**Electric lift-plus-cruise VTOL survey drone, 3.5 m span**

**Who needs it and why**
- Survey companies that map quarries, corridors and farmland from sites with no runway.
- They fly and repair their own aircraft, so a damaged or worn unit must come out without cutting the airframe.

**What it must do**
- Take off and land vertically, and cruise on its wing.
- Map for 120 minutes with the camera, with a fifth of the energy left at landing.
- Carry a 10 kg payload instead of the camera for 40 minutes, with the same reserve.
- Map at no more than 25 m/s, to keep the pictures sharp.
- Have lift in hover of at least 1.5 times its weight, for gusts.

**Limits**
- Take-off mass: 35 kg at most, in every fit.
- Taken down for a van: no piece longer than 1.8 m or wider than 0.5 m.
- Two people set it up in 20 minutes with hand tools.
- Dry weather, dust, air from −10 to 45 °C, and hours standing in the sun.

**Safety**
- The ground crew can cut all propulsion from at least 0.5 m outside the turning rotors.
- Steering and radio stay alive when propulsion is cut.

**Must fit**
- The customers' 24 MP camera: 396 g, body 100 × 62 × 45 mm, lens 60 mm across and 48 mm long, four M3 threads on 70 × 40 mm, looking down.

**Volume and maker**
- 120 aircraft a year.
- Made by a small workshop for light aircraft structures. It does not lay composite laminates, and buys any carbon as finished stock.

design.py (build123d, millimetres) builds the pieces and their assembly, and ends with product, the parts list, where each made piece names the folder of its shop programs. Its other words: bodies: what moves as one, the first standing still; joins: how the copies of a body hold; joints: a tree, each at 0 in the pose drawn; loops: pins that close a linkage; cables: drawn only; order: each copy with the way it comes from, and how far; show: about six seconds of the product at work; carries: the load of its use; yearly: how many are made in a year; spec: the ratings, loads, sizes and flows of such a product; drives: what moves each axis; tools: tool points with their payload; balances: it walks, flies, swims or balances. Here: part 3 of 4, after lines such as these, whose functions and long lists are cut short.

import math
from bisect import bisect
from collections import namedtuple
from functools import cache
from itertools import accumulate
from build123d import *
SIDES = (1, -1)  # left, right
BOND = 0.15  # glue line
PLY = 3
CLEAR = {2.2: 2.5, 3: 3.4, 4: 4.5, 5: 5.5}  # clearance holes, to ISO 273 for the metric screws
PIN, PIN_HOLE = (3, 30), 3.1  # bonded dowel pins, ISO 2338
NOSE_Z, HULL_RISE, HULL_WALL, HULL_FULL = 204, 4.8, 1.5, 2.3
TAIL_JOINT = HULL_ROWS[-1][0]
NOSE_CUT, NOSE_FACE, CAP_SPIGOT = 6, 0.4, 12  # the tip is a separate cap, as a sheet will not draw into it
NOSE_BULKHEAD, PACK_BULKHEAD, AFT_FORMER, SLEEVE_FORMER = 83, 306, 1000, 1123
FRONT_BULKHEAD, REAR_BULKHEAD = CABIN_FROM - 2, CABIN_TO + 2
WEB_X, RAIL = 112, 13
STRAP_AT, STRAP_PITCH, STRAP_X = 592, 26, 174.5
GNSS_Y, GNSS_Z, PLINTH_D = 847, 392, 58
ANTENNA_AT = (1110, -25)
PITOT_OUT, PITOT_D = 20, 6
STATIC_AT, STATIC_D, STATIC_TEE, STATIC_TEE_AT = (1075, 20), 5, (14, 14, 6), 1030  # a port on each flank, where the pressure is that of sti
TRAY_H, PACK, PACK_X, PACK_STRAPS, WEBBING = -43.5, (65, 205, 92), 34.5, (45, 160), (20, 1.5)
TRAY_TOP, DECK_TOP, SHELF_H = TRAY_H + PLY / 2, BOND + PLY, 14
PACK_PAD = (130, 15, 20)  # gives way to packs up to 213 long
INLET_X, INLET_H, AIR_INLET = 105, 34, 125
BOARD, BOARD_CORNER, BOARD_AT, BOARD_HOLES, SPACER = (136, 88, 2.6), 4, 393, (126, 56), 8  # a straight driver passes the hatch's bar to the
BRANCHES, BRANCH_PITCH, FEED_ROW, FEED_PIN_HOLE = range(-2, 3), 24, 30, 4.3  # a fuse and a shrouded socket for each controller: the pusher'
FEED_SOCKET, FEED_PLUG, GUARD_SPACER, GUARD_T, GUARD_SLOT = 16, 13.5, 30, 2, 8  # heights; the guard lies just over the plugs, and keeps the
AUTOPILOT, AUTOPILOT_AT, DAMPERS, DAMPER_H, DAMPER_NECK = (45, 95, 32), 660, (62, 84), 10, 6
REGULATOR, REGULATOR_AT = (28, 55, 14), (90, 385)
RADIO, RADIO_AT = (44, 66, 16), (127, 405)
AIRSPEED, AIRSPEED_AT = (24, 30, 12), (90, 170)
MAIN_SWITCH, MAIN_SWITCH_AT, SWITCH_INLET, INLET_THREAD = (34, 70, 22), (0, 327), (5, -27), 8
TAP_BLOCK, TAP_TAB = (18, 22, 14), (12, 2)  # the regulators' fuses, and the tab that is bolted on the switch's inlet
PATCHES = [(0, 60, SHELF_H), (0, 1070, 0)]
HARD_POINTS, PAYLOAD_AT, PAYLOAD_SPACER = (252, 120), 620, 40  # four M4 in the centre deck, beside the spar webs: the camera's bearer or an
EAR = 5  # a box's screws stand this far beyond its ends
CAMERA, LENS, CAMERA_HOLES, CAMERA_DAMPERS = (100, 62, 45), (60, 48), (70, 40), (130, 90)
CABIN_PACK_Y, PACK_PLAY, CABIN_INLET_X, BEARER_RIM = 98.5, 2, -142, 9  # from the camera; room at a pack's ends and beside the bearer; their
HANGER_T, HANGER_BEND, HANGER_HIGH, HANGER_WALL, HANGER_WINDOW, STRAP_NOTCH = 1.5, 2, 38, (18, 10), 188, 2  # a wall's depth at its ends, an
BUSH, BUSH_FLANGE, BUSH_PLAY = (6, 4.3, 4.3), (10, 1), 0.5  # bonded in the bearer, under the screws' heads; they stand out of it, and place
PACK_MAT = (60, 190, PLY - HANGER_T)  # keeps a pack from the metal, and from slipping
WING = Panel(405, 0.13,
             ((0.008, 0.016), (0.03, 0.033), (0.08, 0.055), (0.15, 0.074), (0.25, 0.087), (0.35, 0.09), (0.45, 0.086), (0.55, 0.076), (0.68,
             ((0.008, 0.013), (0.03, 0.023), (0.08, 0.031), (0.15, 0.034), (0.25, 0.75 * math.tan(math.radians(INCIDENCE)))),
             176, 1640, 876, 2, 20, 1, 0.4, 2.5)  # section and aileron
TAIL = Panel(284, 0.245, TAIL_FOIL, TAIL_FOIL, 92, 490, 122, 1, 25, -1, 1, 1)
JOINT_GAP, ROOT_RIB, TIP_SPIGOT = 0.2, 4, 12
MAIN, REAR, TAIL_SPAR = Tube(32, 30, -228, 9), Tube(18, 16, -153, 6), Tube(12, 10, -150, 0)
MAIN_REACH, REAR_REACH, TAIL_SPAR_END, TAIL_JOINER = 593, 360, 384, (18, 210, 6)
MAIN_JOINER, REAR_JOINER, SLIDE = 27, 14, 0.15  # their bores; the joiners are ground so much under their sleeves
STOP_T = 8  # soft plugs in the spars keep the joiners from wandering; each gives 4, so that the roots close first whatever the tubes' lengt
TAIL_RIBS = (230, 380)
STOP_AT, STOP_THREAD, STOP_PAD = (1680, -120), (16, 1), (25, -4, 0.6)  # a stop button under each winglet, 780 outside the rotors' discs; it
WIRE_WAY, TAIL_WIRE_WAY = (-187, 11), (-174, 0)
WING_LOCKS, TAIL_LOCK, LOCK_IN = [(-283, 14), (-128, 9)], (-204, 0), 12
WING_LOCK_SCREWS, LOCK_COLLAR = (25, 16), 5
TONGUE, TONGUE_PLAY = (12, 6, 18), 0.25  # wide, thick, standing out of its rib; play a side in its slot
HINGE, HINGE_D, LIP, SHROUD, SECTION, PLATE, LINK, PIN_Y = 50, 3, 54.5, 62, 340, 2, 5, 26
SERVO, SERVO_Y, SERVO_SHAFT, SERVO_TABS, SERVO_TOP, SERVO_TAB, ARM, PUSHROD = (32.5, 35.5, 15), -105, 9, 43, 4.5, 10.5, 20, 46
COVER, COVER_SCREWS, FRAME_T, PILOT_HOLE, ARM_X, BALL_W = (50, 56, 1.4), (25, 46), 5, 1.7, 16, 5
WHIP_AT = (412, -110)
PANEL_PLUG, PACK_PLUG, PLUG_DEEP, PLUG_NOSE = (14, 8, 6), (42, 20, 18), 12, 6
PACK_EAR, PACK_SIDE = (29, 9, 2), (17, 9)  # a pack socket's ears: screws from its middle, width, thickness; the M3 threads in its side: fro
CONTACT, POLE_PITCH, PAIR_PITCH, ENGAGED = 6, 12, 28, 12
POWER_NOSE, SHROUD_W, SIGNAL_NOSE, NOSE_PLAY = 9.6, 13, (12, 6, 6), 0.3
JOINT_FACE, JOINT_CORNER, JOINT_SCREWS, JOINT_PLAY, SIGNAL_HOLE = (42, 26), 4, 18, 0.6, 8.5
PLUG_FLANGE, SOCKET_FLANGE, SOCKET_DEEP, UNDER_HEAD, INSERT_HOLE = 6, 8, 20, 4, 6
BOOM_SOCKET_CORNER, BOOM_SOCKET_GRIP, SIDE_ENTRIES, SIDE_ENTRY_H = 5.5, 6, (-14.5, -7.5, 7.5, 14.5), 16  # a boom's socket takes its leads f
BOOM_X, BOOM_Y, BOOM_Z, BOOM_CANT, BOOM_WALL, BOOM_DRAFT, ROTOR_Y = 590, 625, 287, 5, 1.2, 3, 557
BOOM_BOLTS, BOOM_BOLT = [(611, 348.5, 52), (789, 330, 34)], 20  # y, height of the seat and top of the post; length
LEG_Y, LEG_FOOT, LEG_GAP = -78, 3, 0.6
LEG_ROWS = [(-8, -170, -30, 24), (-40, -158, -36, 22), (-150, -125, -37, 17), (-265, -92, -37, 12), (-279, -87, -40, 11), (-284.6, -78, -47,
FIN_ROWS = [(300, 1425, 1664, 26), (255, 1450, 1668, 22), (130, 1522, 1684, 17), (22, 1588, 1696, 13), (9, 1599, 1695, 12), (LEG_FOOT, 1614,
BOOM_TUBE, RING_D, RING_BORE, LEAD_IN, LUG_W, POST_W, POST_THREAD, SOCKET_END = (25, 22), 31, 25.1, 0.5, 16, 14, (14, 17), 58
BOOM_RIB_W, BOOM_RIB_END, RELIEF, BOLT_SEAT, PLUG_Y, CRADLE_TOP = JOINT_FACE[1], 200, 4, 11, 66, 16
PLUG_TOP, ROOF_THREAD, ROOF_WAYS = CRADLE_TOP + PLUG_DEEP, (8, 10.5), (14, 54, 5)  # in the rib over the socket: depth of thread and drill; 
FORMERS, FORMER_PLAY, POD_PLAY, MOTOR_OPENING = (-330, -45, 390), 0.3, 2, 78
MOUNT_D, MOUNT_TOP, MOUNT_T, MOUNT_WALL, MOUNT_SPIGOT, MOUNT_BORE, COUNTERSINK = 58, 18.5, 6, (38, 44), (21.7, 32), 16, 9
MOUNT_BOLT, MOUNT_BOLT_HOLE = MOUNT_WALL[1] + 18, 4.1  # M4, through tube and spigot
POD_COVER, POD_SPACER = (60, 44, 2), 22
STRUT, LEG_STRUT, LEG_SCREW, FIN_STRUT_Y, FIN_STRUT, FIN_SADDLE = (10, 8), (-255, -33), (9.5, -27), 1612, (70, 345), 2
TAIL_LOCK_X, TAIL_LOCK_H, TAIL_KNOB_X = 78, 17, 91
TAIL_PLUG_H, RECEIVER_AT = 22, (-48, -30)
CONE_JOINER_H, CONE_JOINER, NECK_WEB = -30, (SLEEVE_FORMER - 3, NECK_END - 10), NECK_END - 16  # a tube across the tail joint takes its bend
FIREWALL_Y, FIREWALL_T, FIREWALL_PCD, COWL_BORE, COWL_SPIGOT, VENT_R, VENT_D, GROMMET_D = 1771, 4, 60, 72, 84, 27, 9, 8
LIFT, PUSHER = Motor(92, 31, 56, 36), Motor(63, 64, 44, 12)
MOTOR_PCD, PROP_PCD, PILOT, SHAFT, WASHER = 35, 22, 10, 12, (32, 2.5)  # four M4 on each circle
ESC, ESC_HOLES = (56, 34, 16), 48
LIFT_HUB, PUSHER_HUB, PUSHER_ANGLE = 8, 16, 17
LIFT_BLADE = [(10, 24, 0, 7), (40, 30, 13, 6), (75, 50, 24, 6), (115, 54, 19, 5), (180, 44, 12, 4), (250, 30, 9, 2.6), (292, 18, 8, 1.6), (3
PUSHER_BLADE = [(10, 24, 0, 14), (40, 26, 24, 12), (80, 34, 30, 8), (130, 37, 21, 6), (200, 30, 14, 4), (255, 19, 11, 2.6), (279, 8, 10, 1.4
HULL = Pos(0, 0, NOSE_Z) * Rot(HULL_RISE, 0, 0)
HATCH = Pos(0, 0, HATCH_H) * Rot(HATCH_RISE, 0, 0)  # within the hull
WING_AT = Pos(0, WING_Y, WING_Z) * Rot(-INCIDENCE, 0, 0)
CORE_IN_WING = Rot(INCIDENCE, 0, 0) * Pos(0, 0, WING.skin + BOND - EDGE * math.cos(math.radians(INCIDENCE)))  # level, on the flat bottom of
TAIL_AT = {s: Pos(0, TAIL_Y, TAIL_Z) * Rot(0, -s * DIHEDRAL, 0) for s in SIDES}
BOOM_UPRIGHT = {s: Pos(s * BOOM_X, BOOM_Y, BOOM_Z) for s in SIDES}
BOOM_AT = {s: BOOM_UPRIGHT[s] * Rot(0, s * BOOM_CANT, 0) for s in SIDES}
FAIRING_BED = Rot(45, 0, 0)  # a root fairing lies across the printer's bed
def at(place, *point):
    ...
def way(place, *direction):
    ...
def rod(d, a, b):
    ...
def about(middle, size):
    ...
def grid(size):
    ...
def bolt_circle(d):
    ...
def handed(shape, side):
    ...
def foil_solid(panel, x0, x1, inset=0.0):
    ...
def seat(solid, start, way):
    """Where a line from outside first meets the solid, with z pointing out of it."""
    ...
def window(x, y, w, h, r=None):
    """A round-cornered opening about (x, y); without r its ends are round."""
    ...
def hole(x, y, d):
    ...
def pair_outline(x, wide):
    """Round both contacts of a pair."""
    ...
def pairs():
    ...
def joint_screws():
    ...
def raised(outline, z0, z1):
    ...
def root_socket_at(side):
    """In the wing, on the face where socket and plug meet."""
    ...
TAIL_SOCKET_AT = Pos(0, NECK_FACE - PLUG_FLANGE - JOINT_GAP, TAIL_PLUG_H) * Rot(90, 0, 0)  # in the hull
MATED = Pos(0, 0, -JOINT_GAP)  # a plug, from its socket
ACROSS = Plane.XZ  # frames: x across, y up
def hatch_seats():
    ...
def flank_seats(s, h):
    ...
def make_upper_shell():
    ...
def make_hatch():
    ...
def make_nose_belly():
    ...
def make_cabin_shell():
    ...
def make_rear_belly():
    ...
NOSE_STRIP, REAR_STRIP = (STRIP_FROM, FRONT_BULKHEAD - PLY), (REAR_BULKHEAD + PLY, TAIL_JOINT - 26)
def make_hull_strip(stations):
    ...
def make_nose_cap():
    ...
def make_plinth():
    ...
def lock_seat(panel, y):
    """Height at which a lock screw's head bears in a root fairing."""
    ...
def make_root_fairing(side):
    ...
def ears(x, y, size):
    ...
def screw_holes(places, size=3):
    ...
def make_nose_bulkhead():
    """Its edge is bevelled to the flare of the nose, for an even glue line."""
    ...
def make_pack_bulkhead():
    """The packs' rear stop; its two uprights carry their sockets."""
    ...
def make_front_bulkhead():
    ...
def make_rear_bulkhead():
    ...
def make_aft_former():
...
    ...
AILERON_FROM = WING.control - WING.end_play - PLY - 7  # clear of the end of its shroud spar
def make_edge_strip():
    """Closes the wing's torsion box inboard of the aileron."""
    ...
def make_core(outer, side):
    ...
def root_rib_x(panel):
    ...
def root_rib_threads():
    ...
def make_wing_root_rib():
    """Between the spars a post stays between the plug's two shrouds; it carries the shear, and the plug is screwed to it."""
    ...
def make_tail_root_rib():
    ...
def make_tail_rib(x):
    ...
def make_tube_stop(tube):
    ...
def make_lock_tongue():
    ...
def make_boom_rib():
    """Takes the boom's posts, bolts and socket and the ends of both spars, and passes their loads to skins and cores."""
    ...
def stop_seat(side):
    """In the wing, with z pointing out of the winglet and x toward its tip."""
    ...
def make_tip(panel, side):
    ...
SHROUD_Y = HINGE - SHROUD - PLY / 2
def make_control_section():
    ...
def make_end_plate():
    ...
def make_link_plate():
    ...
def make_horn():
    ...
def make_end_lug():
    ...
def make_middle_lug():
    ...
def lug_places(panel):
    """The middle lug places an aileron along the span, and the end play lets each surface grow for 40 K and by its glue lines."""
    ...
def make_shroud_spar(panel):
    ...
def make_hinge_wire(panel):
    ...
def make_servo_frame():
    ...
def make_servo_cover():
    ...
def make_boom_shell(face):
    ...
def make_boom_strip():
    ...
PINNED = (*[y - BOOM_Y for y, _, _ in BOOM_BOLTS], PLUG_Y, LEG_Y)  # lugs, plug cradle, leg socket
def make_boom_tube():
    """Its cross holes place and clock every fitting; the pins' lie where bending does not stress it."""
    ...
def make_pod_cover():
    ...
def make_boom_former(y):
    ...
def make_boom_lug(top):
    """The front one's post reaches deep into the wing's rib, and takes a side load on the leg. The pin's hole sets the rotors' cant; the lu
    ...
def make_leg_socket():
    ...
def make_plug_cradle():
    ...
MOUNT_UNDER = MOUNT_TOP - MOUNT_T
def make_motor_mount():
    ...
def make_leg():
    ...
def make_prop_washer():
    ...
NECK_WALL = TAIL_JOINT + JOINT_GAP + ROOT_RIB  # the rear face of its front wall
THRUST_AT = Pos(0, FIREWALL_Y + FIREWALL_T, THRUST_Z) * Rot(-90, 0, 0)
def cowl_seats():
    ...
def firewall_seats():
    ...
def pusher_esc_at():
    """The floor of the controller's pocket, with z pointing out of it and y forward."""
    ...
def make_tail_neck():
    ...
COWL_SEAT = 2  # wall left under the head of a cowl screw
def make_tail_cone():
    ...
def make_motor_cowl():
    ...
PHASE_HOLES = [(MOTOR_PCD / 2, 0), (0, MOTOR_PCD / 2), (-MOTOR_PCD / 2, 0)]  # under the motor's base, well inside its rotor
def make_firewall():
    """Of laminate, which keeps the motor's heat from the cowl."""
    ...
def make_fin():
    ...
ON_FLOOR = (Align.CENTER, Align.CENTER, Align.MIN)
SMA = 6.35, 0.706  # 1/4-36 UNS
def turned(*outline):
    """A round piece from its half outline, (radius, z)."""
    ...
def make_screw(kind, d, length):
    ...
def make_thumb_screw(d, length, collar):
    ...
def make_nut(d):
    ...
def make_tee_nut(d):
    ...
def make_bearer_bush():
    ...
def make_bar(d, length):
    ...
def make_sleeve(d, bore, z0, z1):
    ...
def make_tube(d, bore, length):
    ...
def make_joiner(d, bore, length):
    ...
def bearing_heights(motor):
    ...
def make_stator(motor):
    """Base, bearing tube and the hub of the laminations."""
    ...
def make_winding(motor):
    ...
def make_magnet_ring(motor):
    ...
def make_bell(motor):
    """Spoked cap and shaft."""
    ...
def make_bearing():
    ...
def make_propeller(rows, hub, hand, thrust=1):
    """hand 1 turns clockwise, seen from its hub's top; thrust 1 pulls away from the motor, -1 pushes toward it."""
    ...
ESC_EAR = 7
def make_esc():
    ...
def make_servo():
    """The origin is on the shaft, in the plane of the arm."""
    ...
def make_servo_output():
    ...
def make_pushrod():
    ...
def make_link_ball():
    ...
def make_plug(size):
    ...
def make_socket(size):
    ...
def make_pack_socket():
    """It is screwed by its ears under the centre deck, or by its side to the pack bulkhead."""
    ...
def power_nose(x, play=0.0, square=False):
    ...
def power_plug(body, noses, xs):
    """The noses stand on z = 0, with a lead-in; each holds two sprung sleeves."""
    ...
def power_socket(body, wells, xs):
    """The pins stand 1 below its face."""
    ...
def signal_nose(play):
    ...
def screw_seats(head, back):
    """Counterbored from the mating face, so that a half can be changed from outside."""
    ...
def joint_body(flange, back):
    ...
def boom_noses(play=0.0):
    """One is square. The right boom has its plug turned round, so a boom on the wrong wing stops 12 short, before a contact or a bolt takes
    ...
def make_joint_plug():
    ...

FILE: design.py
def make_joint_socket():
    with BuildPart() as part:
        add(power_socket(joint_body(SOCKET_FLANGE, SOCKET_DEEP), [power_nose(x, NOSE_PLAY) for x in pairs()], pairs()))
        add([signal_nose(NOSE_PLAY), *screw_seats(SOCKET_FLANGE - UNDER_HEAD, SOCKET_FLANGE)], mode=Mode.SUBTRACT)
    return part.part


def make_boom_plug():
    with BuildPart() as part:
        add(power_plug(raised(window(0, 0, *JOINT_FACE, JOINT_CORNER), -PLUG_DEEP, 0), boom_noses(), pairs()))
        add(signal_nose(0))
        add(screw_seats(UNDER_HEAD - PLUG_DEEP, -PLUG_DEEP), mode=Mode.SUBTRACT)
    return part.part


def make_boom_socket():
    with BuildPart() as body:
        Box(*JOINT_FACE, SOCKET_DEEP, align=ON_FLOOR)
        fillet(body.edges().filter_by(Axis.Y).group_by(Axis.Z)[-1], BOOM_SOCKET_CORNER)
    with BuildPart() as part:
        add(power_socket(body.part, boom_noses(NOSE_PLAY), pairs()))
        add([signal_nose(NOSE_PLAY), *screw_seats(SOCKET_DEEP - BOOM_SOCKET_GRIP, SOCKET_DEEP)], mode=Mode.SUBTRACT)
    return part.part


def feed_nose(play=0.0):
    """Square at the plus pole."""
    wide = POWER_NOSE + play
    with BuildSketch() as nose:
        add(pair_outline(0, wide))
        add(window(0, POLE_PITCH / 2, wide, wide, 2.5))
    return nose.sketch.face()


def make_feed_plug():
    return power_plug(raised(window(0, 0, SHROUD_W, SHROUD_W + POLE_PITCH, 3), -FEED_PLUG, 0), [feed_nose()], [0])


def make_feed_socket():
    legs = [raised(hole(0, y, FEED_PIN_HOLE - 0.2), FEED_SOCKET, FEED_SOCKET + BOARD[2] + 1) for y in about(0, POLE_PITCH)]
    return power_socket([raised(window(0, 0, SHROUD_W, SHROUD_W + POLE_PITCH, 3), 0, FEED_SOCKET), *legs], [feed_nose(NOSE_PLAY)], [0])


def make_case(size, radius=2, eared=False):
    with BuildPart() as part:
        with BuildSketch():
            RectangleRounded(*size[:2], radius)
        extrude(amount=size[2])
        chamfer(part.edges().group_by(Axis.Z)[-1], radius / 2)
        if eared:
            with BuildSketch():
                SlotCenterToCenter(size[1] + 2 * EAR, 9, rotation=90)
                add(screw_holes(ears(0, 0, size)), mode=Mode.SUBTRACT)
            extrude(amount=2)
    return part.part


def make_main_switch():
    with BuildPart() as part:
        add(make_case(MAIN_SWITCH, eared=True))
        with Locations((*SWITCH_INLET, MAIN_SWITCH[2])):
            Hole(2.5, INLET_THREAD)  # M5, the inlet terminal
    return part.part


TAP_BLOCK_Y = -(TAP_TAB[0] + TAP_BLOCK[1]) / 2


def make_tap_block():
    with BuildPart() as part:
        add(make_case(TAP_BLOCK).moved(Pos(0, TAP_BLOCK_Y, 0)))
        with BuildSketch():
            add(window(0, -TAP_TAB[0] / 2, TAP_TAB[0], 2 * TAP_TAB[0]))
            Circle(CLEAR[5] / 2, mode=Mode.SUBTRACT)
        extrude(amount=TAP_TAB[1])
    return part.part


def make_pack_strap():
    wide, thick = WEBBING
    with BuildPart() as part:
        with BuildSketch(ACROSS):
            RectangleRounded(PACK[0] + 2 * thick, PACK[2] + PLY + 2 * thick, thick)
            Rectangle(PACK[0], PACK[2] + PLY, mode=Mode.SUBTRACT)
        extrude(amount=wide / 2, both=True)
    return part.part


def make_camera():
    with BuildPart() as part:
        Box(*CAMERA, align=(Align.CENTER, Align.CENTER, Align.MAX))
        fillet(part.edges().filter_by(Axis.Z), 6)
        with Locations((0, 0, -CAMERA[2])):
            Cylinder(LENS[0] / 2, LENS[1], align=(Align.CENTER, Align.CENTER, Align.MAX))
        add(rod(LENS[0] - 12, (0, 0, -CAMERA[2] - LENS[1]), (0, 0, -CAMERA[2] - LENS[1] + 3)), mode=Mode.SUBTRACT)
        with Locations(*grid(CAMERA_HOLES)):
            Hole(1.5, 7)  # M3
    return part.part


def make_damper():
    neck, half = DAMPER_NECK / 2, DAMPER_H / 2
    side = [(0, half + PLY + 1.5), (neck, half + PLY + 1.5), (neck + 0.8, half + PLY), (neck, half + PLY), (neck, half), (5, half), (4.5, half - 1.5), (6.2, 1.5)]
    return turned(*[(r, -z) for r, z in side], *side[::-1])

def make_gnss():
    return turned((0, 0), (22, 0), (27, 14), (27, 19), (24, 22), (0, 23))


def make_pitot():
    """Its collar bears on the nose cap, and a nut behind the cap takes its thread."""
    r, collar = PITOT_D / 2, PITOT_D / 2 + 1.5
    return turned((1, -PITOT_OUT), (r - 1, -PITOT_OUT), (r, 3 - PITOT_OUT), (r, NOSE_FACE - 1.5), (collar, NOSE_FACE - 1.5), (collar, NOSE_FACE), (r, NOSE_FACE), (r, 22), (1.5, 22), (1.5, 26), (1, 26))


def make_static_port():
    r = STATIC_D / 2
    return turned((0.6, -10), (1.5, -10), (1.5, -4), (r, -4), (r, 0), (5, 0), (4, 0.6), (0.6, 0.6))


def make_stop_button():
    r = STOP_THREAD[0] / 2
    return turned((0, -16), (r - 1, -16), (r - 1, -10), (r, -10), (r, 0), (10, 0), (10, 2), (6, 2), (6, 5), (11, 5), (11, 8), (8, 10), (0, 10))


def make_pad(size):
    with BuildPart() as part:
        Box(*size, align=ON_FLOOR)
    return part.part


def make_antenna():
    return turned((0, -8), (SMA[0] / 2, -8), (SMA[0] / 2, 0), (8, 0), (8, 8), (6, 12), (5, 38), (3, 41), (0, 41))


def make_whip():
    return turned((0, -4), (SMA[0] / 2, -4), (SMA[0] / 2, 0), (5, 0), (5, 10), (3.5, 14), (0, 14))


def make_grommet():
    return turned((2.5, -1.5), (GROMMET_D / 2 + 1, -1.5), (GROMMET_D / 2 + 1, 0), (GROMMET_D / 2, 0), (GROMMET_D / 2, FIREWALL_T), (2.5, FIREWALL_T))


def make_foot():
    return turned((0, -LEG_FOOT), (5, -LEG_FOOT), (5, 0), (0, 0))


# ---------------------------------------------------------------- Where things lie

TO_X = {s: Rot(0, s * 90, 0) for s in SIDES}  # turns z to +x or -x
TO_AFT, OVER = Rot(-90, 0, 0), Rot(180, 0, 0)
HALF_TURN = {1: Location(), -1: Rot(0, 0, 180)}
WINGS, TAILS = [(WING, s, WING_AT) for s in SIDES], [(TAIL, s, TAIL_AT[s]) for s in SIDES]
PANELS = WINGS + TAILS
SURFACES = ["left aileron", "right aileron", "left ruddervator", "right ruddervator"]
ROTORS = ["front left rotor", "rear left rotor", "front right rotor", "rear right rotor"]
MOUNTS = [BOOM_AT[s] * Pos(0, -end * ROTOR_Y, 0) * HALF_TURN[end] for s in SIDES for end in SIDES]
LIFT_AT = [mount * Pos(0, 0, MOUNT_TOP) for mount in MOUNTS]
PUSHER_AT = THRUST_AT * Rot(0, 0, PUSHER_ANGLE)
PROP_TOPS = [*[place * Pos(0, 0, LIFT.high + LIFT_HUB) for place in LIFT_AT], PUSHER_AT * Pos(0, 0, PUSHER.high + PUSHER_HUB)]
ESCS = [mount * Pos(0, 0, MOUNT_UNDER) * Rot(0, 180, 0) for mount in MOUNTS]
BOARD_PLACE = HULL * Pos(0, BOARD_AT, TRAY_TOP + SPACER)
AUTOPILOT_PLACE = HULL * Pos(0, AUTOPILOT_AT, DECK_TOP + DAMPER_H + PLY)
BEARER_H = BOND - PAYLOAD_SPACER - HANGER_T  # its top face, on which the hanger stands
BEARER_PLACE = HULL * Pos(0, PAYLOAD_AT, BEARER_H)
CAMERA_PLACE = BEARER_PLACE * Pos(0, 0, DAMPER_H)
CASES = [(HULL * Pos(x, s, TRAY_TOP) * Rot(0, 0, turn), size) for (x, s), size, turn in (
    *[((side * REGULATOR_AT[0], REGULATOR_AT[1]), REGULATOR, 0) for side in SIDES], (RADIO_AT, RADIO, 0), (MAIN_SWITCH_AT, MAIN_SWITCH, 90), (AIRSPEED_AT, AIRSPEED, 0))] + [(HULL * Pos(CABIN_INLET_X, PAYLOAD_AT, BOND) * OVER, MAIN_SWITCH)]  # the last is the link switch, under the centre deck
CASE_EARS = [place * Pos(x, y, 0) for place, size in CASES for x, y in ears(0, 0, size)]
TRAY_FIXINGS = [*[BOARD_PLACE * Pos(x, y, -SPACER) for x, y in grid(BOARD_HOLES)], *CASE_EARS, *[HULL * Pos(x, y, BOND) * OVER for x, y in SOCKET_EARS]]
POD_SCREWS = [place * Pos(x, 0, ESC_EAR) for place in ESCS for x in about(0, ESC_HOLES)]
PATCH, RECEIVER = (36, 36, 12), (32, 20, 10)
RECEIVER_PLACE = HULL * Pos(RECEIVER_AT[0], NECK_WALL, RECEIVER_AT[1]) * TO_AFT
INLET_AT = PACK_BULKHEAD + PLY / 2 + PACK_PLUG[1] / 2
CABIN_PACK_FOOT = BEARER_H + HANGER_HIGH - HANGER_T - PACK_MAT[2] - PACK[2]
NOSE_PACKS_AT = [HULL * Pos(s * PACK_X, PACK_FROM + PACK[1] / 2, TRAY_TOP) for s in SIDES]
CABIN_PACKS_AT = [HULL * Pos(0, y, CABIN_PACK_FOOT) * Rot(0, 0, 90) for y in CABIN_PACKS]
PACK_STRAPS_AT = [place * Pos(0, y - PACK[1] / 2, (PACK[2] + up * PLY) / 2) for places, up in ((NOSE_PACKS_AT, -1), (CABIN_PACKS_AT, 1)) for place in places for y in PACK_STRAPS]
PACK_SOCKETS = [*[HULL * Pos(s * INLET_X, INLET_AT, INLET_H) * OVER for s in SIDES], *[HULL * Pos(CABIN_INLET_X, y, CABIN_INLET_H) * Rot(0, 0, 90) for y in CABIN_PACKS]]
JOINT_SOCKETS = [*[WING_AT * root_socket_at(s) for s in SIDES], HULL * TAIL_SOCKET_AT]
PANEL_SOCKETS = [TAIL_AT[s] * Pos(s * TAIL.root, *TAIL_WIRE_WAY) * TO_X[-s] * Rot(0, 0, 90) for s in SIDES]
BOOM_SOCKETS = [BOOM_UPRIGHT[s] * Pos(0, PLUG_Y, PLUG_TOP + JOINT_GAP) * Rot(0, 0, s * 90) for s in SIDES]  # y points inboard
FEED_SOCKETS = [BOARD_PLACE * Pos(branch * BRANCH_PITCH, FEED_ROW, BOARD[2] + FEED_SOCKET) * OVER for branch in BRANCHES]
TAP_PLACE = CASES[3][0] * Pos(*SWITCH_INLET, MAIN_SWITCH[2])
PANEL_LOCKS = [(panel, s, place, y, z) for panel, s, place in PANELS for y, z in (WING_LOCKS if panel is WING else [TAIL_LOCK])]
TONGUES = [*[place * Pos(s * (panel.root + JOINT_GAP), y, z) * HALF_TURN[s] for panel, s, place, y, z in PANEL_LOCKS],
           *[HULL * tail_tongue_at(s, TAIL_JOINT + JOINT_GAP) for s in SIDES]]
LOCK_SCREWS = [place * Pos(s * (panel.root - LOCK_IN), y, lock_seat(panel, y)) for panel, s, place, y, z in PANEL_LOCKS]
STRAP_BOSSES = [HULL * Pos(s * STRAP_X, STRAP_AT, up * STRAP_PITCH / 2) for up in SIDES for s in SIDES]
BOTH_FLANKS = (Location(), Rot(0, 180, 0))


def on_hinge(panel, side, place, x):
    """A place on the hinge line, x outboard of the control surface's root."""
    return place * hinge_at(panel) * Pos(side * (panel.control + x), 0, 0)


def bay_at(panel, side, place):
    return place * Pos(side * cover_x(panel), 0, 0) * servo_bay(panel)


def hand(panel, side):
    """The way that the servo's shaft points along x."""
    return side * panel.servo_side


def shaft_at(panel, side, place):
    return bay_at(panel, side, place) * Pos(hand(panel, side) * ARM_X, SERVO_SHAFT, SERVO[2] / 2)


def arm_at(panel, side, place):
    return Location(shaft_at(panel, side, place).position, (place * hinge_at(panel)).orientation)


def ball_seats(panel, side, place):
    """Where the links bear on the servo's arm and on the horn."""
    return [pivot * Pos(hand(panel, side) * PLATE / 2, 0, -ARM) * TO_X[hand(panel, side)] for pivot in (arm_at(panel, side, place), on_hinge(panel, side, place, PLATE / 2))]


def rod_at(panel, side, place):
    a, b = (at(ball, 0, 0, BALL_W / 2) for ball in ball_seats(panel, side, place))
    across = way(place, 1, 0, 0)
    return Plane(a, x_dir=across, z_dir=across.cross(b - a)).location


def whip_seat(side):
    return TAIL_AT[side] * seat(handed(foil_solid(TAIL, TAIL.root, TAIL.tip), side), (side * WHIP_AT[0], WHIP_AT[1], -50), (0, 0, 1)) * Pos(0, 0, 0.1)


def section_starts(panel):
    return [k * (SECTION + 2 * PLATE + LINK) for k in range(panel.sections)]


def control_pins(panel, side, place):
    """One through each end plate or horn, and one across the link between two sections."""
    spare = control_length(panel) - PIN[1]
    return [on_hinge(panel, side, place, spare * k / panel.sections) * Pos(0, PIN_Y, 0) * TO_X[side] for k in range(panel.sections + 1)]


def outboard(side, place, x, tube):
    return place * Pos(side * x, tube.y, tube.z) * TO_X[side]


def in_sockets(places, z):
    """On the screws of these sockets, so far behind their faces, pointing out of them."""
    return [place * Pos(x, y, z) * OVER for place in places for x, y in joint_screws()]


def in_plugs(places, z):
    """The same for the plugs in these sockets."""
    return [place * MATED * Pos(x, y, -z) for place in places for x, y in joint_screws()]


def copies(piece, places):
    return [place * piece for place in places]


if __name__ == "__main__":
    hatch_at = [HULL * place for place in hatch_seats()]
    antenna_at = [HULL * place for place in flank_seats(*ANTENNA_AT)]
    balls = [ball for p in PANELS for ball in ball_seats(*p)]
    screw = {name: make_screw(*size) for name, size in {
        "M3x6": ("button", 3, 6), "M3x8": ("button", 3, 8), "M3x12": ("button", 3, 12), "M3x35": ("button", 3, 35), "M4x8": ("button", 4, 8), "M4x10": ("button", 4, 10), "M4x16": ("button", 4, 16), "M4x25": ("button", 4, 25), "ST2.2": ("pan", 2.2, 6.5)}.items()}
    insert_m3, insert_m4 = make_sleeve(4, 3, -4, 0), make_sleeve(5, 4, -6, 0)
    stops_at = [WING_AT * stop_seat(s) for s in SIDES]
    assembly = Compound(children=[
        HULL * make_upper_shell(),  # Upper shell-1
        HULL * make_nose_belly(),  # Nose belly-1
        HULL * make_rear_belly(),  # Rear belly-1
        HULL * make_cabin_shell(),  # Cabin shell-1
        HULL * HATCH * make_hatch(),  # Hatch-1
        HULL * make_nose_cap(),  # Nose cap-1
        *copies(make_hull_strip(NOSE_STRIP), [HULL * turn for turn in BOTH_FLANKS]),  # Nose seam strip
        *copies(make_hull_strip(REAR_STRIP), [HULL * turn for turn in BOTH_FLANKS]),  # Rear seam strip
        Pos(0, GNSS_Y, GNSS_Z) * make_plinth(),  # Receiver plinth-1
        WING_AT * FAIRING_BED.inverse() * make_root_fairing(1),  # Left root fairing-1
        WING_AT * FAIRING_BED.inverse() * make_root_fairing(-1),  # Right root fairing-1
        HULL * Pos(0, NOSE_BULKHEAD, 0) * make_nose_bulkhead(),  # Nose bulkhead-1
        HULL * Pos(0, PACK_BULKHEAD, 0) * make_pack_bulkhead(),  # Pack bulkhead-1
        HULL * Pos(0, FRONT_BULKHEAD, 0) * make_front_bulkhead(),  # Front bulkhead-1
        HULL * Pos(0, REAR_BULKHEAD, 0) * make_rear_bulkhead(),  # Rear bulkhead-1
        HULL * Pos(0, AFT_FORMER, 0) * make_aft_former(),  # Aft former-1
        HULL * Pos(0, SLEEVE_FORMER, 0) * make_sleeve_former(),  # Sleeve former-1
        HULL * Pos(0, 0, SHELF_H) * make_nose_shelf(),  # Nose shelf-1
        *copies(make_nose_rail(), [HULL * turn for turn in BOTH_FLANKS]),  # Nose rail
        HULL * Pos(0, 0, TRAY_H) * make_battery_tray(),  # Battery tray-1
        HULL * Pos(0, 0, TRAY_H) * make_equipment_tray(),  # Equipment tray-1
        HULL * Pos(0, 0, DECK_TOP - PLY / 2) * make_centre_deck(),  # Centre deck-1
        *copies(make_spar_web(), [HULL * Pos(s * WEB_X, 0, 0) for s in SIDES]),  # Spar web
        HULL * make_rear_deck(),  # Rear deck-1
        HULL * make_aft_deck(),  # Aft deck-1
        HULL * make_tail_frame(),  # Tail frame-1
        HULL * HATCH * Pos(0, 0, -PLY / 2) * make_hatch_rim(),  # Hatch rim-1
        HULL * HATCH * Pos(0, 0, PLY / 2) * make_hatch_frame(),  # Hatch frame-1
        HULL * make_hatch_bar(),  # Hatch bar-1
        HULL * HATCH * make_hatch_toe(),  # Hatch toe-1
        *copies(insert_m4, [place * Pos(0, 0, -INSERT_IN) for place in hatch_at]),  # Hatch insert
        *copies(screw["M4x8"], [place * Pos(0, 0, BOND) for place in hatch_at]),  # Hatch screw
        *copies(make_strap_block(), [place * turn for place, turn in zip(STRAP_BOSSES, (Location(), HALF_TURN[-1], OVER, Rot(0, 180, 0)))]),  # Strap block
        *copies(insert_m4, [place * TO_X[s] for place, s in zip(STRAP_BOSSES, SIDES * 2)]),  # Strap insert
        *copies(make_cabin_strap(), [HULL * Pos(s * (STRAP_X + 1), STRAP_AT, 0) for s in SIDES]),  # Cabin strap
        *copies(screw["M4x8"], [place * TO_X[s] * Pos(0, 0, 2) for place, s in zip(STRAP_BOSSES, SIDES * 2)]),  # Strap screw
        HULL * Pos(0, CABIN_FRAMES[0], 0) * make_cabin_frame(CABIN_FRAMES[0]),  # Cabin front frame-1
        HULL * Pos(0, CABIN_FRAMES[1], 0) * make_cabin_frame(CABIN_FRAMES[1]),  # Cabin rear frame-1
        BEARER_PLACE * Pos(0, 0, -PLY / 2) * make_camera_bearer(),  # Camera bearer-1
        *copies(make_bearer_bush(), [BEARER_PLACE * Pos(x, y, -PLY) for x, y in grid(HARD_POINTS)]),  # Bearer bush
        BEARER_PLACE * make_pack_hanger(),  # Pack hanger-1
        *copies(make_tee_nut(4), [HULL * Pos(x, y, DECK_TOP) * OVER for x, y in HARD_PLACES]),  # Payload nut
        *copies(make_sleeve(10, 4.3, 0, PAYLOAD_SPACER), [BEARER_PLACE * Pos(x, y, HANGER_T) for x, y in grid(HARD_POINTS)]),  # Payload spacer
        *copies(make_screw("socket", 4, 50), [BEARER_PLACE * Pos(x, y, -PLY - BUSH_FLANGE[1]) * OVER for x, y in grid(HARD_POINTS)]),  # Payload screw
        CAMERA_PLACE * Pos(0, 0, PLY / 2) * make_camera_plate(),  # Camera plate-1
        CAMERA_PLACE * make_camera(),  # Camera-1
        *copies(screw["M3x8"], [CAMERA_PLACE * Pos(x, y, PLY) for x, y in grid(CAMERA_HOLES)]),  # Camera screw
        *copies(make_damper(), [place * Pos(x, y, -DAMPER_H / 2) for place, size in ((AUTOPILOT_PLACE * Pos(0, 0, -PLY), DAMPERS), (CAMERA_PLACE, CAMERA_DAMPERS)) for x, y in grid(size)]),  # Damper
        AUTOPILOT_PLACE * Pos(0, 0, -PLY / 2) * make_autopilot_plate(),  # Autopilot plate-1
        AUTOPILOT_PLACE * make_case(AUTOPILOT, 3),  # Autopilot-1
        BOARD_PLACE * make_power_board(),  # Power board-1
        *copies(make_sleeve(6, 3.2, -SPACER, 0), [BOARD_PLACE * Pos(x, y, 0) for x, y in grid(BOARD_HOLES)]),  # Board spacer
        *copies(make_feed_socket(), FEED_SOCKETS),  # Feed socket
        *copies(make_feed_plug(), FEED_SOCKETS),  # Feed plug
        *copies(make_sleeve(6, 3.2, 0, GUARD_SPACER), [BOARD_PLACE * Pos(x, y, BOARD[2]) for x, y in grid(BOARD_HOLES)]),  # Guard spacer
        BOARD_PLACE * Pos(0, 0, BOARD[2] + GUARD_SPACER + GUARD_T / 2) * make_board_guard(),  # Board guard-1
        *copies(make_screw("socket", 3, 50), [BOARD_PLACE * Pos(x, y, BOARD[2] + GUARD_SPACER + GUARD_T) for x, y in grid(BOARD_HOLES)]),  # Board screw
        *copies(make_tee_nut(3), [place * Pos(0, 0, -PLY) for place in TRAY_FIXINGS]),  # Tee nut
        CASES[0][0] * make_case(REGULATOR, eared=True),  # Servo regulator-1
        CASES[1][0] * make_case(REGULATOR, eared=True),  # Avionics regulator-1
        CASES[2][0] * make_case(RADIO, eared=True),  # Data link-1
        CASES[3][0] * make_main_switch(),  # Main switch-1
        TAP_PLACE * make_tap_block(),  # Tap fuse block-1
        TAP_PLACE * Pos(0, 0, TAP_TAB[1]) * make_screw("button", 5, 8),  # Inlet screw-1
        CASES[4][0] * make_case(AIRSPEED, eared=True),  # Airspeed sensor-1
        CASES[5][0] * make_case(MAIN_SWITCH, eared=True),  # Link switch-1
        *copies(screw["M3x8"], [place * Pos(0, 0, 2) for place in CASE_EARS]),  # Case screw
        *copies(make_case(PATCH, 6), [HULL * Pos(x, s, h + PLY / 2) for x, s, h in PATCHES]),  # Patch antenna
        Pos(0, GNSS_Y, GNSS_Z) * make_gnss(),  # Satellite receiver-1
        HULL * TO_AFT * make_pitot(),  # Pitot-1
        HULL * Pos(0, NOSE_CUT + CAP_SPIGOT, 0) * TO_AFT * make_nut(PITOT_D),  # Pitot nut-1
        *copies(make_static_port(), [HULL * place * Pos(0, 0, 0.05) for place in flank_seats(*STATIC_AT)]),  # Static port
        HULL * Pos(0, STATIC_TEE_AT, PLY / 2) * make_case(STATIC_TEE),  # Static tee-1
        *copies(make_antenna(), [place * Pos(0, 0, 0.1) for place in antenna_at]),  # Link antenna
        *copies(make_nut(SMA[0]), [place * Pos(0, 0, -HULL_WALL - BOND) * OVER for place in antenna_at] + [whip_seat(s) * Pos(0, 0, -0.1 - TAIL.skin - BOND) * OVER for s in SIDES]),  # Antenna nut
        *copies(make_case(PACK, 4), NOSE_PACKS_AT + CABIN_PACKS_AT),  # Battery pack
        HULL * Pos(0, PACK_FROM + PACK[1] + PACK_PAD[1] / 2, TRAY_TOP) * make_pad(PACK_PAD),  # Pack pad-1
        *copies(make_pad(PACK_MAT), [place * Pos(0, 0, PACK[2]) for place in CABIN_PACKS_AT]),  # Pack mat
        *copies(make_pack_strap(), PACK_STRAPS_AT),  # Pack strap
        *copies(make_pack_socket(), PACK_SOCKETS),  # Pack socket
        *copies(make_plug(PACK_PLUG), PACK_SOCKETS),  # Pack plug
        *copies(screw["M3x8"], [place * Pos(x, PACK_PLUG[1] / 2 + PLY, PACK_SIDE[1]) * TO_AFT for place in PACK_SOCKETS[:2] for x in about(0, 2 * PACK_SIDE[0])] + [HULL * Pos(x, y, CABIN_INLET_H) * OVER for x, y in SOCKET_EARS]),  # Socket screw
        *copies(make_joint_socket(), JOINT_SOCKETS),  # Joint socket
        *copies(make_joint_plug(), [place * MATED for place in JOINT_SOCKETS]),  # Joint plug
        *copies(insert_m3, in_sockets(JOINT_SOCKETS, SOCKET_FLANGE) + in_plugs(JOINT_SOCKETS[2:], PLUG_FLANGE)),  # Joint insert
        *copies(screw["M3x8"], in_sockets(JOINT_SOCKETS, SOCKET_FLANGE - UNDER_HEAD)),  # Joint socket screw
        *copies(screw["M3x8"], in_plugs(JOINT_SOCKETS, PLUG_FLANGE - UNDER_HEAD)),  # Joint plug screw
        outboard(1, WING_AT, -WING.root, MAIN) * make_tube(MAIN.d, MAIN.bore, 2 * WING.root),  # Main sleeve-1
        outboard(1, WING_AT, -WING.root, REAR) * make_tube(REAR.d, REAR.bore, 2 * WING.root),  # Rear sleeve-1
        outboard(1, WING_AT, -MAIN_REACH, MAIN) * make_joiner(MAIN.bore, MAIN_JOINER, 2 * MAIN_REACH),  # Main joiner-1
        outboard(1, WING_AT, -REAR_REACH, REAR) * make_joiner(REAR.bore, REAR_JOINER, 2 * REAR_REACH),  # Rear joiner-1
        HULL * Pos(0, CONE_JOINER[0], CONE_JOINER_H) * TO_AFT * make_tube(MAIN.d, MAIN.bore, TAIL_JOINT - BOND - CONE_JOINER[0]),  # Cone sleeve-1
        HULL * Pos(0, CONE_JOINER[0], CONE_JOINER_H) * TO_AFT * make_joiner(MAIN.bore, MAIN_JOINER, CONE_JOINER[1] - CONE_JOINER[0]),  # Cone joiner-1

        WING_AT * make_skin(WING, 1, 1),  # Left wing upper skin-1
        WING_AT * make_skin(WING, -1, 1),  # Left wing lower skin-1
        WING_AT * make_skin(WING, 1, -1),  # Right wing upper skin-1
        WING_AT * make_skin(WING, -1, -1),  # Right wing lower skin-1
        WING_AT * make_tip(WING, 1),  # Left winglet-1
        WING_AT * make_tip(WING, -1),  # Right winglet-1
        *copies(make_stop_button(), [place * Pos(0, 0, STOP_PAD[2]) for place in stops_at]),  # Stop button
        *copies(make_nut(STOP_THREAD[0]), [place * Pos(0, 0, STOP_PAD[1]) * OVER for place in stops_at]),  # Stop button nut
        *copies(make_boom_rib(), BOOM_UPRIGHT.values()),  # Boom rib
        *copies(make_wing_root_rib(), [WING_AT * Pos(s * root_rib_x(WING), 0, 0) for s in SIDES]),  # Wing root rib
        WING_AT * CORE_IN_WING * make_core(False, 1),  # Left inner core-1
        WING_AT * CORE_IN_WING * make_core(True, 1),  # Left outer core-1
        WING_AT * CORE_IN_WING * make_core(False, -1),  # Right inner core-1
        WING_AT * CORE_IN_WING * make_core(True, -1),  # Right outer core-1
        WING_AT * nose_spar_at(WING, 1) * make_nose_spar(WING, 1),  # Left nose spar-1
        WING_AT * nose_spar_at(WING, -1) * make_nose_spar(WING, -1),  # Right nose spar-1
        *copies(make_edge_strip(), [WING_AT * Pos(s * (PANEL_START + AILERON_FROM) / 2, 0, 0) for s in SIDES]),  # Edge strip
        *copies(make_tube(MAIN.d, MAIN.bore, SPAR_LENGTH), [outboard(s, WING_AT, PANEL_START, MAIN) for s in SIDES]),  # Main spar
        *copies(make_tube(REAR.d, REAR.bore, SPAR_LENGTH), [outboard(s, WING_AT, PANEL_START, REAR) for s in SIDES]),  # Rear spar
        *copies(make_tube_stop(MAIN), [WING_AT * Pos(s * (MAIN_REACH + BOND + STOP_T / 2), MAIN.y, MAIN.z) for s in SIDES]),  # Main joiner stop
        *copies(make_tube_stop(REAR), [WING_AT * Pos(s * (REAR_REACH + BOND + STOP_T / 2), REAR.y, REAR.z) for s in SIDES]),  # Rear joiner stop
        *copies(make_shroud_spar(WING), [on_hinge(*p, control_length(WING) / 2) * Pos(0, SHROUD_Y, 0) for p in WINGS]),  # Wing shroud spar
        *copies(make_boom_socket(), BOOM_SOCKETS),  # Boom socket
        *copies(screw["M3x12"], in_sockets(BOOM_SOCKETS, SOCKET_DEEP - BOOM_SOCKET_GRIP)),  # Boom socket screw
        *copies(make_lock_tongue(), TONGUES),  # Lock tongue
        *copies(make_thumb_screw(4, WING_LOCK_SCREWS[0], LOCK_COLLAR), LOCK_SCREWS[0:4:2]),  # Front lock screw
        *copies(make_thumb_screw(4, WING_LOCK_SCREWS[1], LOCK_COLLAR), LOCK_SCREWS[1:4:2]),  # Rear lock screw
        *copies(screw["M4x16"], LOCK_SCREWS[4:]),  # Lock screw

        TAIL_AT[1] * make_skin(TAIL, 1, 1),  # Left tail upper skin-1
        TAIL_AT[1] * make_skin(TAIL, -1, 1),  # Left tail lower skin-1
        TAIL_AT[-1] * make_skin(TAIL, 1, -1),  # Right tail upper skin-1
        TAIL_AT[-1] * make_skin(TAIL, -1, -1),  # Right tail lower skin-1
        *copies(make_tip(TAIL, 1), [TAIL_AT[1], TAIL_AT[-1] * Rot(0, 180, 0)]),  # Tail tip
        *copies(make_nose_spar(TAIL, 1), [TAIL_AT[s] * turn * nose_spar_at(TAIL, 1) for s, turn in zip(SIDES, BOTH_FLANKS)]),  # Tail nose spar
        *copies(make_tail_root_rib(), [TAIL_AT[s] * Pos(s * root_rib_x(TAIL), 0, 0) for s in SIDES]),  # Tail root rib
        *copies(make_tail_rib(TAIL_RIBS[0]), [TAIL_AT[s] * Pos(s * TAIL_RIBS[0], 0, 0) for s in SIDES]),  # Tail rib A
        *copies(make_tail_rib(TAIL_RIBS[1]), [TAIL_AT[s] * Pos(s * TAIL_RIBS[1], 0, 0) for s in SIDES]),  # Tail rib B
        *copies(make_tube(TAIL_SPAR.d, TAIL_SPAR.bore, TAIL_SPAR_END - TAIL.root - JOINT_GAP), [outboard(s, TAIL_AT[s], TAIL.root + JOINT_GAP, TAIL_SPAR) for s in SIDES]),  # Tail spar
        *copies(make_joiner(TAIL_SPAR.bore, TAIL_JOINER[2], TAIL_JOINER[1]), [outboard(s, TAIL_AT[s], TAIL_JOINER[0], TAIL_SPAR) for s in SIDES]),  # Tail joiner
        *copies(make_shroud_spar(TAIL), [on_hinge(*p, control_length(TAIL) / 2) * Pos(0, SHROUD_Y, 0) * Rot(0, 90 - 90 * p[1], 0) for p in TAILS]),  # Tail shroud spar
        *copies(make_socket(PANEL_PLUG), PANEL_SOCKETS),  # Panel socket
        *copies(make_plug(PANEL_PLUG), [place * MATED for place in PANEL_SOCKETS]),  # Panel plug
        *copies(make_whip(), map(whip_seat, SIDES)),  # Control antenna

        *copies(make_end_lug(), [on_hinge(*p, control_length(p[0]) / 2 + x) for p in PANELS for x in lug_places(p[0])]),  # End lug
        *copies(make_middle_lug(), [on_hinge(*p, control_length(WING) / 2) for p in WINGS]),  # Middle lug
        *copies(make_hinge_wire(WING), [on_hinge(*p, control_length(WING) / 2) for p in WINGS]),  # Aileron hinge wire
        *copies(make_hinge_wire(TAIL), [on_hinge(*p, control_length(TAIL) / 2) for p in TAILS]),  # Ruddervator hinge wire
        *copies(make_control_section(), [on_hinge(*p, x + PLATE + SECTION / 2) for p in PANELS for x in section_starts(p[0])]),  # Control section
        *copies(make_horn(), [on_hinge(*p, PLATE / 2) for p in PANELS]),  # Horn
        *copies(make_end_plate(), [on_hinge(*p, x) for p in PANELS for x in [x + PLATE / 2 + k * (SECTION + PLATE) for x in section_starts(p[0]) for k in (0, 1)][1:]]),  # End plate
        *copies(make_link_plate(), [on_hinge(*p, control_length(WING) / 2) for p in WINGS]),  # Link plate
        *copies(make_bar(*PIN), [place for p in PANELS for place in control_pins(*p)]),  # Control pin
        *copies(make_servo_frame(), [bay_at(*p) for p in PANELS]),  # Servo frame
        *copies(make_servo_cover(), [bay_at(*p) * HALF_TURN[hand(*p[:2])] for p in PANELS]),  # Servo cover
        *copies(screw["ST2.2"], [bay_at(*p) * Pos(x, y, -COVER[2]) * OVER for p in PANELS for x, y in grid(COVER_SCREWS)]),  # Cover screw
        *copies(make_servo(), [shaft_at(*p) * Rot(0, 90 - 90 * hand(*p[:2]), 0) for p in PANELS]),  # Servo
        *copies(make_servo_output(), [arm_at(*p) * HALF_TURN[hand(*p[:2])] for p in PANELS]),  # Servo output
        *copies(screw["ST2.2"], [shaft_at(*p) * Pos(-hand(*p[:2]) * SERVO_TAB, y, 0) * TO_X[hand(*p[:2])] for p in PANELS for y in about(-SERVO_SHAFT, SERVO_TABS)]),  # Servo screw
        *copies(make_pushrod(), [rod_at(*p) for p in PANELS]),  # Pushrod
        *copies(make_link_ball(), balls),  # Link ball
        *copies(make_screw("socket", 2, 10), [ball * Pos(0, 0, BALL_W) for ball in balls]),  # Link screw
        *copies(make_nut(2), [ball * Pos(0, 0, -PLATE) * OVER for ball in balls]),  # Link nut

        *copies(make_boom_shell(1), BOOM_AT.values()),  # Boom upper shell
        *copies(make_boom_shell(-1), BOOM_AT.values()),  # Boom lower shell
        *copies(make_boom_strip(), [place * turn for place in BOOM_AT.values() for turn in BOTH_FLANKS]),  # Boom seam strip
        *copies(make_boom_tube(), BOOM_AT.values()),  # Boom tube
        *copies(make_bar(*PIN), [place * Pos(-PIN[1] / 2, y, 0) * TO_X[1] for place in BOOM_AT.values() for y in PINNED]),  # Boom pin

        *copies(make_boom_former(FORMERS[0]), [place * Pos(0, FORMERS[0], 0) for place in BOOM_AT.values()]),  # Boom former A
        *copies(make_boom_former(FORMERS[1]), [place * Pos(0, FORMERS[1], 0) for place in BOOM_AT.values()]),  # Boom former B
        *copies(make_boom_former(FORMERS[2]), [place * Pos(0, FORMERS[2], 0) for place in BOOM_AT.values()]),  # Boom former C
        *copies(make_boom_lug(BOOM_BOLTS[0][2]), [Pos(s * BOOM_X, BOOM_BOLTS[0][0], BOOM_Z) * HALF_TURN[s] for s in SIDES]),  # Front boom lug
        *copies(make_boom_lug(BOOM_BOLTS[1][2]), [Pos(s * BOOM_X, BOOM_BOLTS[1][0], BOOM_Z) * HALF_TURN[s] for s in SIDES]),  # Rear boom lug
        *copies(make_thumb_screw(5, BOOM_BOLT, 8), [Pos(s * BOOM_X, *BOOM_BOLTS[0][:2]) for s in SIDES]),  # Front boom bolt
        *copies(make_screw("button", 5, BOOM_BOLT), [Pos(s * BOOM_X, *BOOM_BOLTS[1][:2]) for s in SIDES]),  # Rear boom bolt
        *copies(make_plug_cradle(), [BOOM_UPRIGHT[s] * Pos(0, PLUG_Y, 0) * HALF_TURN[s] for s in SIDES]),  # Plug cradle
        *copies(make_boom_plug(), [place * MATED for place in BOOM_SOCKETS]),  # Boom plug
        *copies(insert_m3, in_plugs(BOOM_SOCKETS, PLUG_DEEP)),  # Cradle insert
        *copies(screw["M3x8"], in_plugs(BOOM_SOCKETS, PLUG_DEEP - UNDER_HEAD)),  # Boom plug screw
        *copies(make_leg_socket(), [place * Pos(0, LEG_Y, 0) for place in BOOM_AT.values()]),  # Leg socket
        *copies(make_leg(), BOOM_AT.values()),  # Leg
        *copies(make_bar(STRUT[0], LEG_STRUT[1] - LEG_STRUT[0]), [place * Pos(0, LEG_Y, LEG_STRUT[0]) for place in BOOM_AT.values()]),  # Leg strut
        *copies(screw["M3x12"], [place * Pos(LEG_SCREW[0], LEG_Y, LEG_SCREW[1]) * TO_X[1] for place in BOOM_AT.values()]),  # Leg screw
        *copies(make_foot(), [place * Pos(0, (rows[-1][1] * 3 + rows[-1][2] * 2) / 5, rows[-1][0]) for place, rows in ((BOOM_AT[1], LEG_ROWS), (BOOM_AT[-1], LEG_ROWS), (Location(), FIN_ROWS))]),  # Foot
        *copies(make_motor_mount(), MOUNTS),  # Motor mount
        *copies(make_screw("button", 4, 30), [mount * Pos(0, MOUNT_BOLT, BOOM_TUBE[0] / 2) for mount in MOUNTS]),  # Mount bolt
        *copies(make_nut(4), [mount * Pos(0, MOUNT_BOLT, -BOOM_TUBE[0] / 2) * OVER for mount in MOUNTS]),  # Mount nut
        *copies(make_screw("countersunk", 4, 12), [mount * Pos(x, y, MOUNT_UNDER) * OVER for mount in MOUNTS for x, y in bolt_circle(MOTOR_PCD)]),  # Lift motor screw
        *copies(make_esc(), [*ESCS, pusher_esc_at()]),  # Speed controller
        *copies(make_sleeve(6, 3.2, 0, POD_SPACER), POD_SCREWS),  # Pod spacer
        *copies(make_pod_cover(), [place * Pos(0, 0, ESC_EAR + POD_SPACER + POD_COVER[2] / 2) for place in ESCS]),  # Pod cover
        *copies(screw["M3x35"], [place * Pos(0, 0, POD_SPACER + POD_COVER[2]) for place in POD_SCREWS]),  # Controller screw
        *copies(insert_m3, [pusher_esc_at() * Pos(x, 0, 0) for x in about(0, ESC_HOLES)]),  # Pusher controller insert
        *copies(screw["M3x12"], [pusher_esc_at() * Pos(x, 0, ESC_EAR) for x in about(0, ESC_HOLES)]),  # Pusher controller screw
        *copies(make_stator(LIFT), LIFT_AT),  # Lift stator
        *copies(make_winding(LIFT), LIFT_AT),  # Lift winding
        *copies(make_bearing(), [place * Pos(0, 0, z) for place in LIFT_AT for z in bearing_heights(LIFT)]),  # Lift bearing
        *copies(make_bell(LIFT), LIFT_AT),  # Lift bell
        *copies(make_magnet_ring(LIFT), LIFT_AT),  # Lift magnet ring
        *copies(make_propeller(LIFT_BLADE, LIFT_HUB, 1), [LIFT_AT[k] * Pos(0, 0, LIFT.high) for k in (0, 3)]),  # Clockwise propeller
        *copies(make_propeller(LIFT_BLADE, LIFT_HUB, -1), [LIFT_AT[k] * Pos(0, 0, LIFT.high) for k in (1, 2)]),  # Anticlockwise propeller
        *copies(make_prop_washer(), [place * Pos(0, 0, WASHER[1] / 2) for place in PROP_TOPS]),  # Propeller washer
        *copies(screw["M4x16"], [place * Pos(x, y, WASHER[1]) for place in PROP_TOPS[:4] for x, y in bolt_circle(PROP_PCD)]),  # Propeller screw

        HULL * make_tail_neck(),  # Tail neck-1
        Location() * make_tail_cone(),  # Tail cone-1
        Location() * make_motor_cowl(),  # Motor cowl-1
        Location() * make_fin(),  # Fin-1
        Pos(0, FIN_STRUT_Y, FIN_STRUT[0]) * make_tube(*STRUT, FIN_STRUT[1] - FIN_STRUT[0]),  # Fin strut-1
        *copies(make_thumb_screw(4, 16, 9), [HULL * Pos(s * TAIL_KNOB_X, TAIL_JOINT - LOCK_IN, TAIL_LOCK_H) * TO_X[s] for s in SIDES]),  # Tail bolt
        *copies(insert_m3, [place * Pos(0, 0, -BOND) for place in cowl_seats()]),  # Cone insert
        *copies(screw["M3x6"], [place * Pos(0, 0, COWL_SEAT) for place in cowl_seats()]),  # Cone screw
        RECEIVER_PLACE * make_case(RECEIVER),  # Control receiver-1
        THRUST_AT * Pos(0, 0, -FIREWALL_T / 2) * make_firewall(),  # Firewall-1
        *copies(insert_m4, firewall_seats()),  # Firewall insert
        *copies(screw["M4x10"], [place * Pos(0, 0, FIREWALL_T) for place in firewall_seats()]),  # Firewall screw
        *copies(make_grommet(), [THRUST_AT * Pos(x, y, -FIREWALL_T) for x, y in PHASE_HOLES]),  # Grommet
        *copies(make_screw("socket", 4, 10), [THRUST_AT * Pos(x, y, -FIREWALL_T) * OVER for x, y in bolt_circle(MOTOR_PCD)]),  # Pusher motor screw
        THRUST_AT * make_stator(PUSHER),  # Pusher stator-1
        THRUST_AT * make_winding(PUSHER),  # Pusher winding-1
        *copies(make_bearing(), [THRUST_AT * Pos(0, 0, z) for z in bearing_heights(PUSHER)]),  # Pusher bearing
        PUSHER_AT * make_bell(PUSHER),  # Pusher bell-1
        PUSHER_AT * make_magnet_ring(PUSHER),  # Pusher magnet ring-1
        PUSHER_AT * Pos(0, 0, PUSHER.high) * make_propeller(PUSHER_BLADE, PUSHER_HUB, 1, thrust=-1),  # Pusher propeller-1
        *copies(screw["M4x25"], [PROP_TOPS[4] * Pos(x, y, WASHER[1]) for x, y in bolt_circle(PROP_PCD)]),  # Pusher propeller screw
    ])


# ---------------------------------------------------------------- The product

WHITE, CARBON, BLACK = "#f1f2f4 paint", "#2a2c2f paint", "black plastic"
LIFT_MOTOR = "brushless outrunner motor 92 x 31, 170 rpm/V, 44.4 V 3500 W, 100 A peak"
PUSHER_MOTOR = "brushless outrunner motor 63 x 64, 170 rpm/V, 44.4 V 3500 W, 100 A peak"
SERVO_UNIT = "metal-geared servo 35.5 x 15 x 32.5, 8 V 2.1 N m, with arm"
ROD_UNIT = "M3 pushrod with two ball links"
PACK_GRAMS = 2550


def made(material, finish, *names, **more):
    return {name: {"folder": name.lower().replace(" ", "_"), "material": material, "finish": finish, **more} for name in names}


def standard(size, *names, finish="stainless steel"):
    return {name: {"bought": size, "finish": finish} for name in names}


def unit(name, bought, finish, grams, **more):
    return {name: {"bought": bought, "finish": finish, "grams": grams, **more}}


def tapped(d, pitch, places, z0, z1, male=False):
    return [{"male": male, "d": d, "pitch": pitch, "from": [x, y, z0], "to": [x, y, z1]} for x, y in places]


def carbon_tube(name, d, bore, length, worked=""):
    return unit(name, f"roll-wrapped carbon fibre tube {d} x {bore}, {round(length)} long{worked}", "#1d1e20 plastic", round(math.pi / 4 * (d * d - bore * bore) * length * 1.55e-3), material="carbon fibre")


def joiner_tube(name, d, bore, length):
    return carbon_tube(name, d, bore, length, f", ground to {d - SLIDE} and chamfered at both ends")


def motor_parts(kind, motor, bought, grams):
    return {**unit(f"{kind} stator", bought, "black anodised aluminium", grams[0], threads=tapped(4, 0.7, bolt_circle(MOTOR_PCD), 0, 6)),
            **unit(f"{kind} winding", bought, "copper", grams[1]), **unit(f"{kind} bearing", bought, "steel", 11),
            **unit(f"{kind} bell", bought, "aluminium" if motor is LIFT else "black anodised aluminium", grams[2], threads=tapped(4, 0.7, bolt_circle(PROP_PCD), motor.high, motor.high - 8)),
            **unit(f"{kind} magnet ring", bought, "#121214 paint", grams[3])}


def connector(kind, bought, grams, finish=BLACK):
    return {**unit(f"{kind} plug", f"keyed plug, {bought}", finish, grams), **unit(f"{kind} socket", f"keyed socket, {bought}", finish, grams)}


HANDS = ("Left", "Right")
FORMER_NAMES = [f"Boom former {c}" for c in "ABC"]
pieces = {
    **made("PC", WHITE, "Upper shell", "Nose belly", "Rear belly", "Cabin shell", "Hatch", "Boom upper shell", "Boom lower shell", *[f"{side} tail {face} skin" for side in HANDS for face in ("upper", "lower")]),
    **made("PC", "white plastic", "Nose seam strip", "Rear seam strip", "Boom seam strip"),
    **made("aluminium 5052-H32", WHITE, *[f"{side} wing {face} skin" for side in HANDS for face in ("upper", "lower")]),
    **made("foam", "#8fb8d8 plastic", *[f"{side} {part} core" for side in HANDS for part in ("inner", "outer")]),
    **made("foam", "black rubber", "Main joiner stop", "Rear joiner stop"),
    **made("spruce", "spruce", "Left nose spar", "Right nose spar", "Tail nose spar"),
    **made("resin", WHITE, "Nose cap", "Receiver plinth", "Tail tip", "Leg", "Fin", "Tail neck", "Tail cone", *[f"{side} {name}" for side in HANDS for name in ("root fairing", "winglet")]),  # a tough grade that bears 80 C
    **made("ASA", WHITE, "Motor cowl"), **made("ASA", "white plastic", "Servo cover"),
    **made("resin", "#3a3c40 plastic", "Tail frame"),
    **made("PETG", "#3a3c40 plastic", "Hatch bar", "Hatch toe", "Strap block", "Plug cradle"),
    **made("plywood", CARBON, "Nose bulkhead", "Pack bulkhead", "Front bulkhead", "Rear bulkhead", "Aft former", "Sleeve former", "Nose shelf", "Nose rail", "Battery tray", "Equipment tray", "Centre deck", "Spar web", "Rear deck", "Aft deck", "Hatch frame", "Hatch rim",
           "Cabin front frame", "Cabin rear frame", "Camera bearer", "Camera plate", "Autopilot plate"),
    **made("plywood", "beech", "Tail root rib", "Tail rib A", "Tail rib B", "Wing shroud spar", "Tail shroud spar", "End lug", "Middle lug", *FORMER_NAMES),
    **made("ABS", WHITE, "Control section", "End plate", "Link plate", "Pod cover"), **made("ABS", BLACK, "Servo frame"), **made("ABS", "white plastic", "Edge strip"),
    **made("aluminium 6061-T6", WHITE, "Horn"),
    **made("stainless steel 304", "stainless steel", "Aileron hinge wire", "Ruddervator hinge wire"),
    **made("aluminium 6061-T6", "black anodised aluminium", "Cabin strap", "Propeller washer"), **made("phenolic laminate", "#5a3a22 plastic", "Firewall"),
    **made("aluminium 6061-T6", "aluminium", "Lock tongue", threads=tapped(4, 0.7, [(-LOCK_IN - JOINT_GAP, 0)], TONGUE[1] / 2, -TONGUE[1] / 2)),
    **made("aluminium 6061-T6", "aluminium", "Motor mount"), **made("aluminium 7075-T6", "aluminium", "Boom rib", "Front boom lug", "Rear boom lug", "Leg socket"),
    **made("aluminium 7075-T6", "aluminium", "Wing root rib", threads=[{"male": False, "d": 3, "pitch": 0.5, "from": [-ROOT_RIB / 2, y, z], "to": [ROOT_RIB / 2, y, z]} for y, z in root_rib_threads()]),
    **made("FR4", "green", "Power board"), **made("PC V0", "clear", "Board guard"), **made("aluminium 5052-H32", "aluminium", "Pack hanger"),
    **motor_parts("Lift", LIFT, LIFT_MOTOR, (90, 300, 85, 160)),
    **motor_parts("Pusher", PUSHER, PUSHER_MOTOR, (60, 390, 85, 220)),
    **unit("Clockwise propeller", "carbon propeller 24 x 9.5 inch, clockwise", "#1b1c1e plastic", 68, material="carbon fibre"),
    **unit("Anticlockwise propeller", "carbon propeller 24 x 9.5 inch, anticlockwise", "#1b1c1e plastic", 68, material="carbon fibre"),
    **unit("Pusher propeller", "stained beech pusher propeller 22 x 12 inch", "#6e6256 paint", 90, material="beech"),
    **unit("Speed controller", "brushless speed controller 44.4 V 100 A, with heat sink", "#33363b paint", 75),
    **unit("Servo", SERVO_UNIT, "#a32222 paint", 36), **unit("Servo output", SERVO_UNIT, "aluminium", 4),
    **unit("Pushrod", ROD_UNIT, "stainless steel", 4), **unit("Link ball", ROD_UNIT, "brass", 0.5),
    **unit("Battery pack", "semi-solid lithium-ion battery 6S 22.2 V 33 Ah 10 C, 15 C peak, with protection and thermistor", "#27406b plastic", PACK_GRAMS),
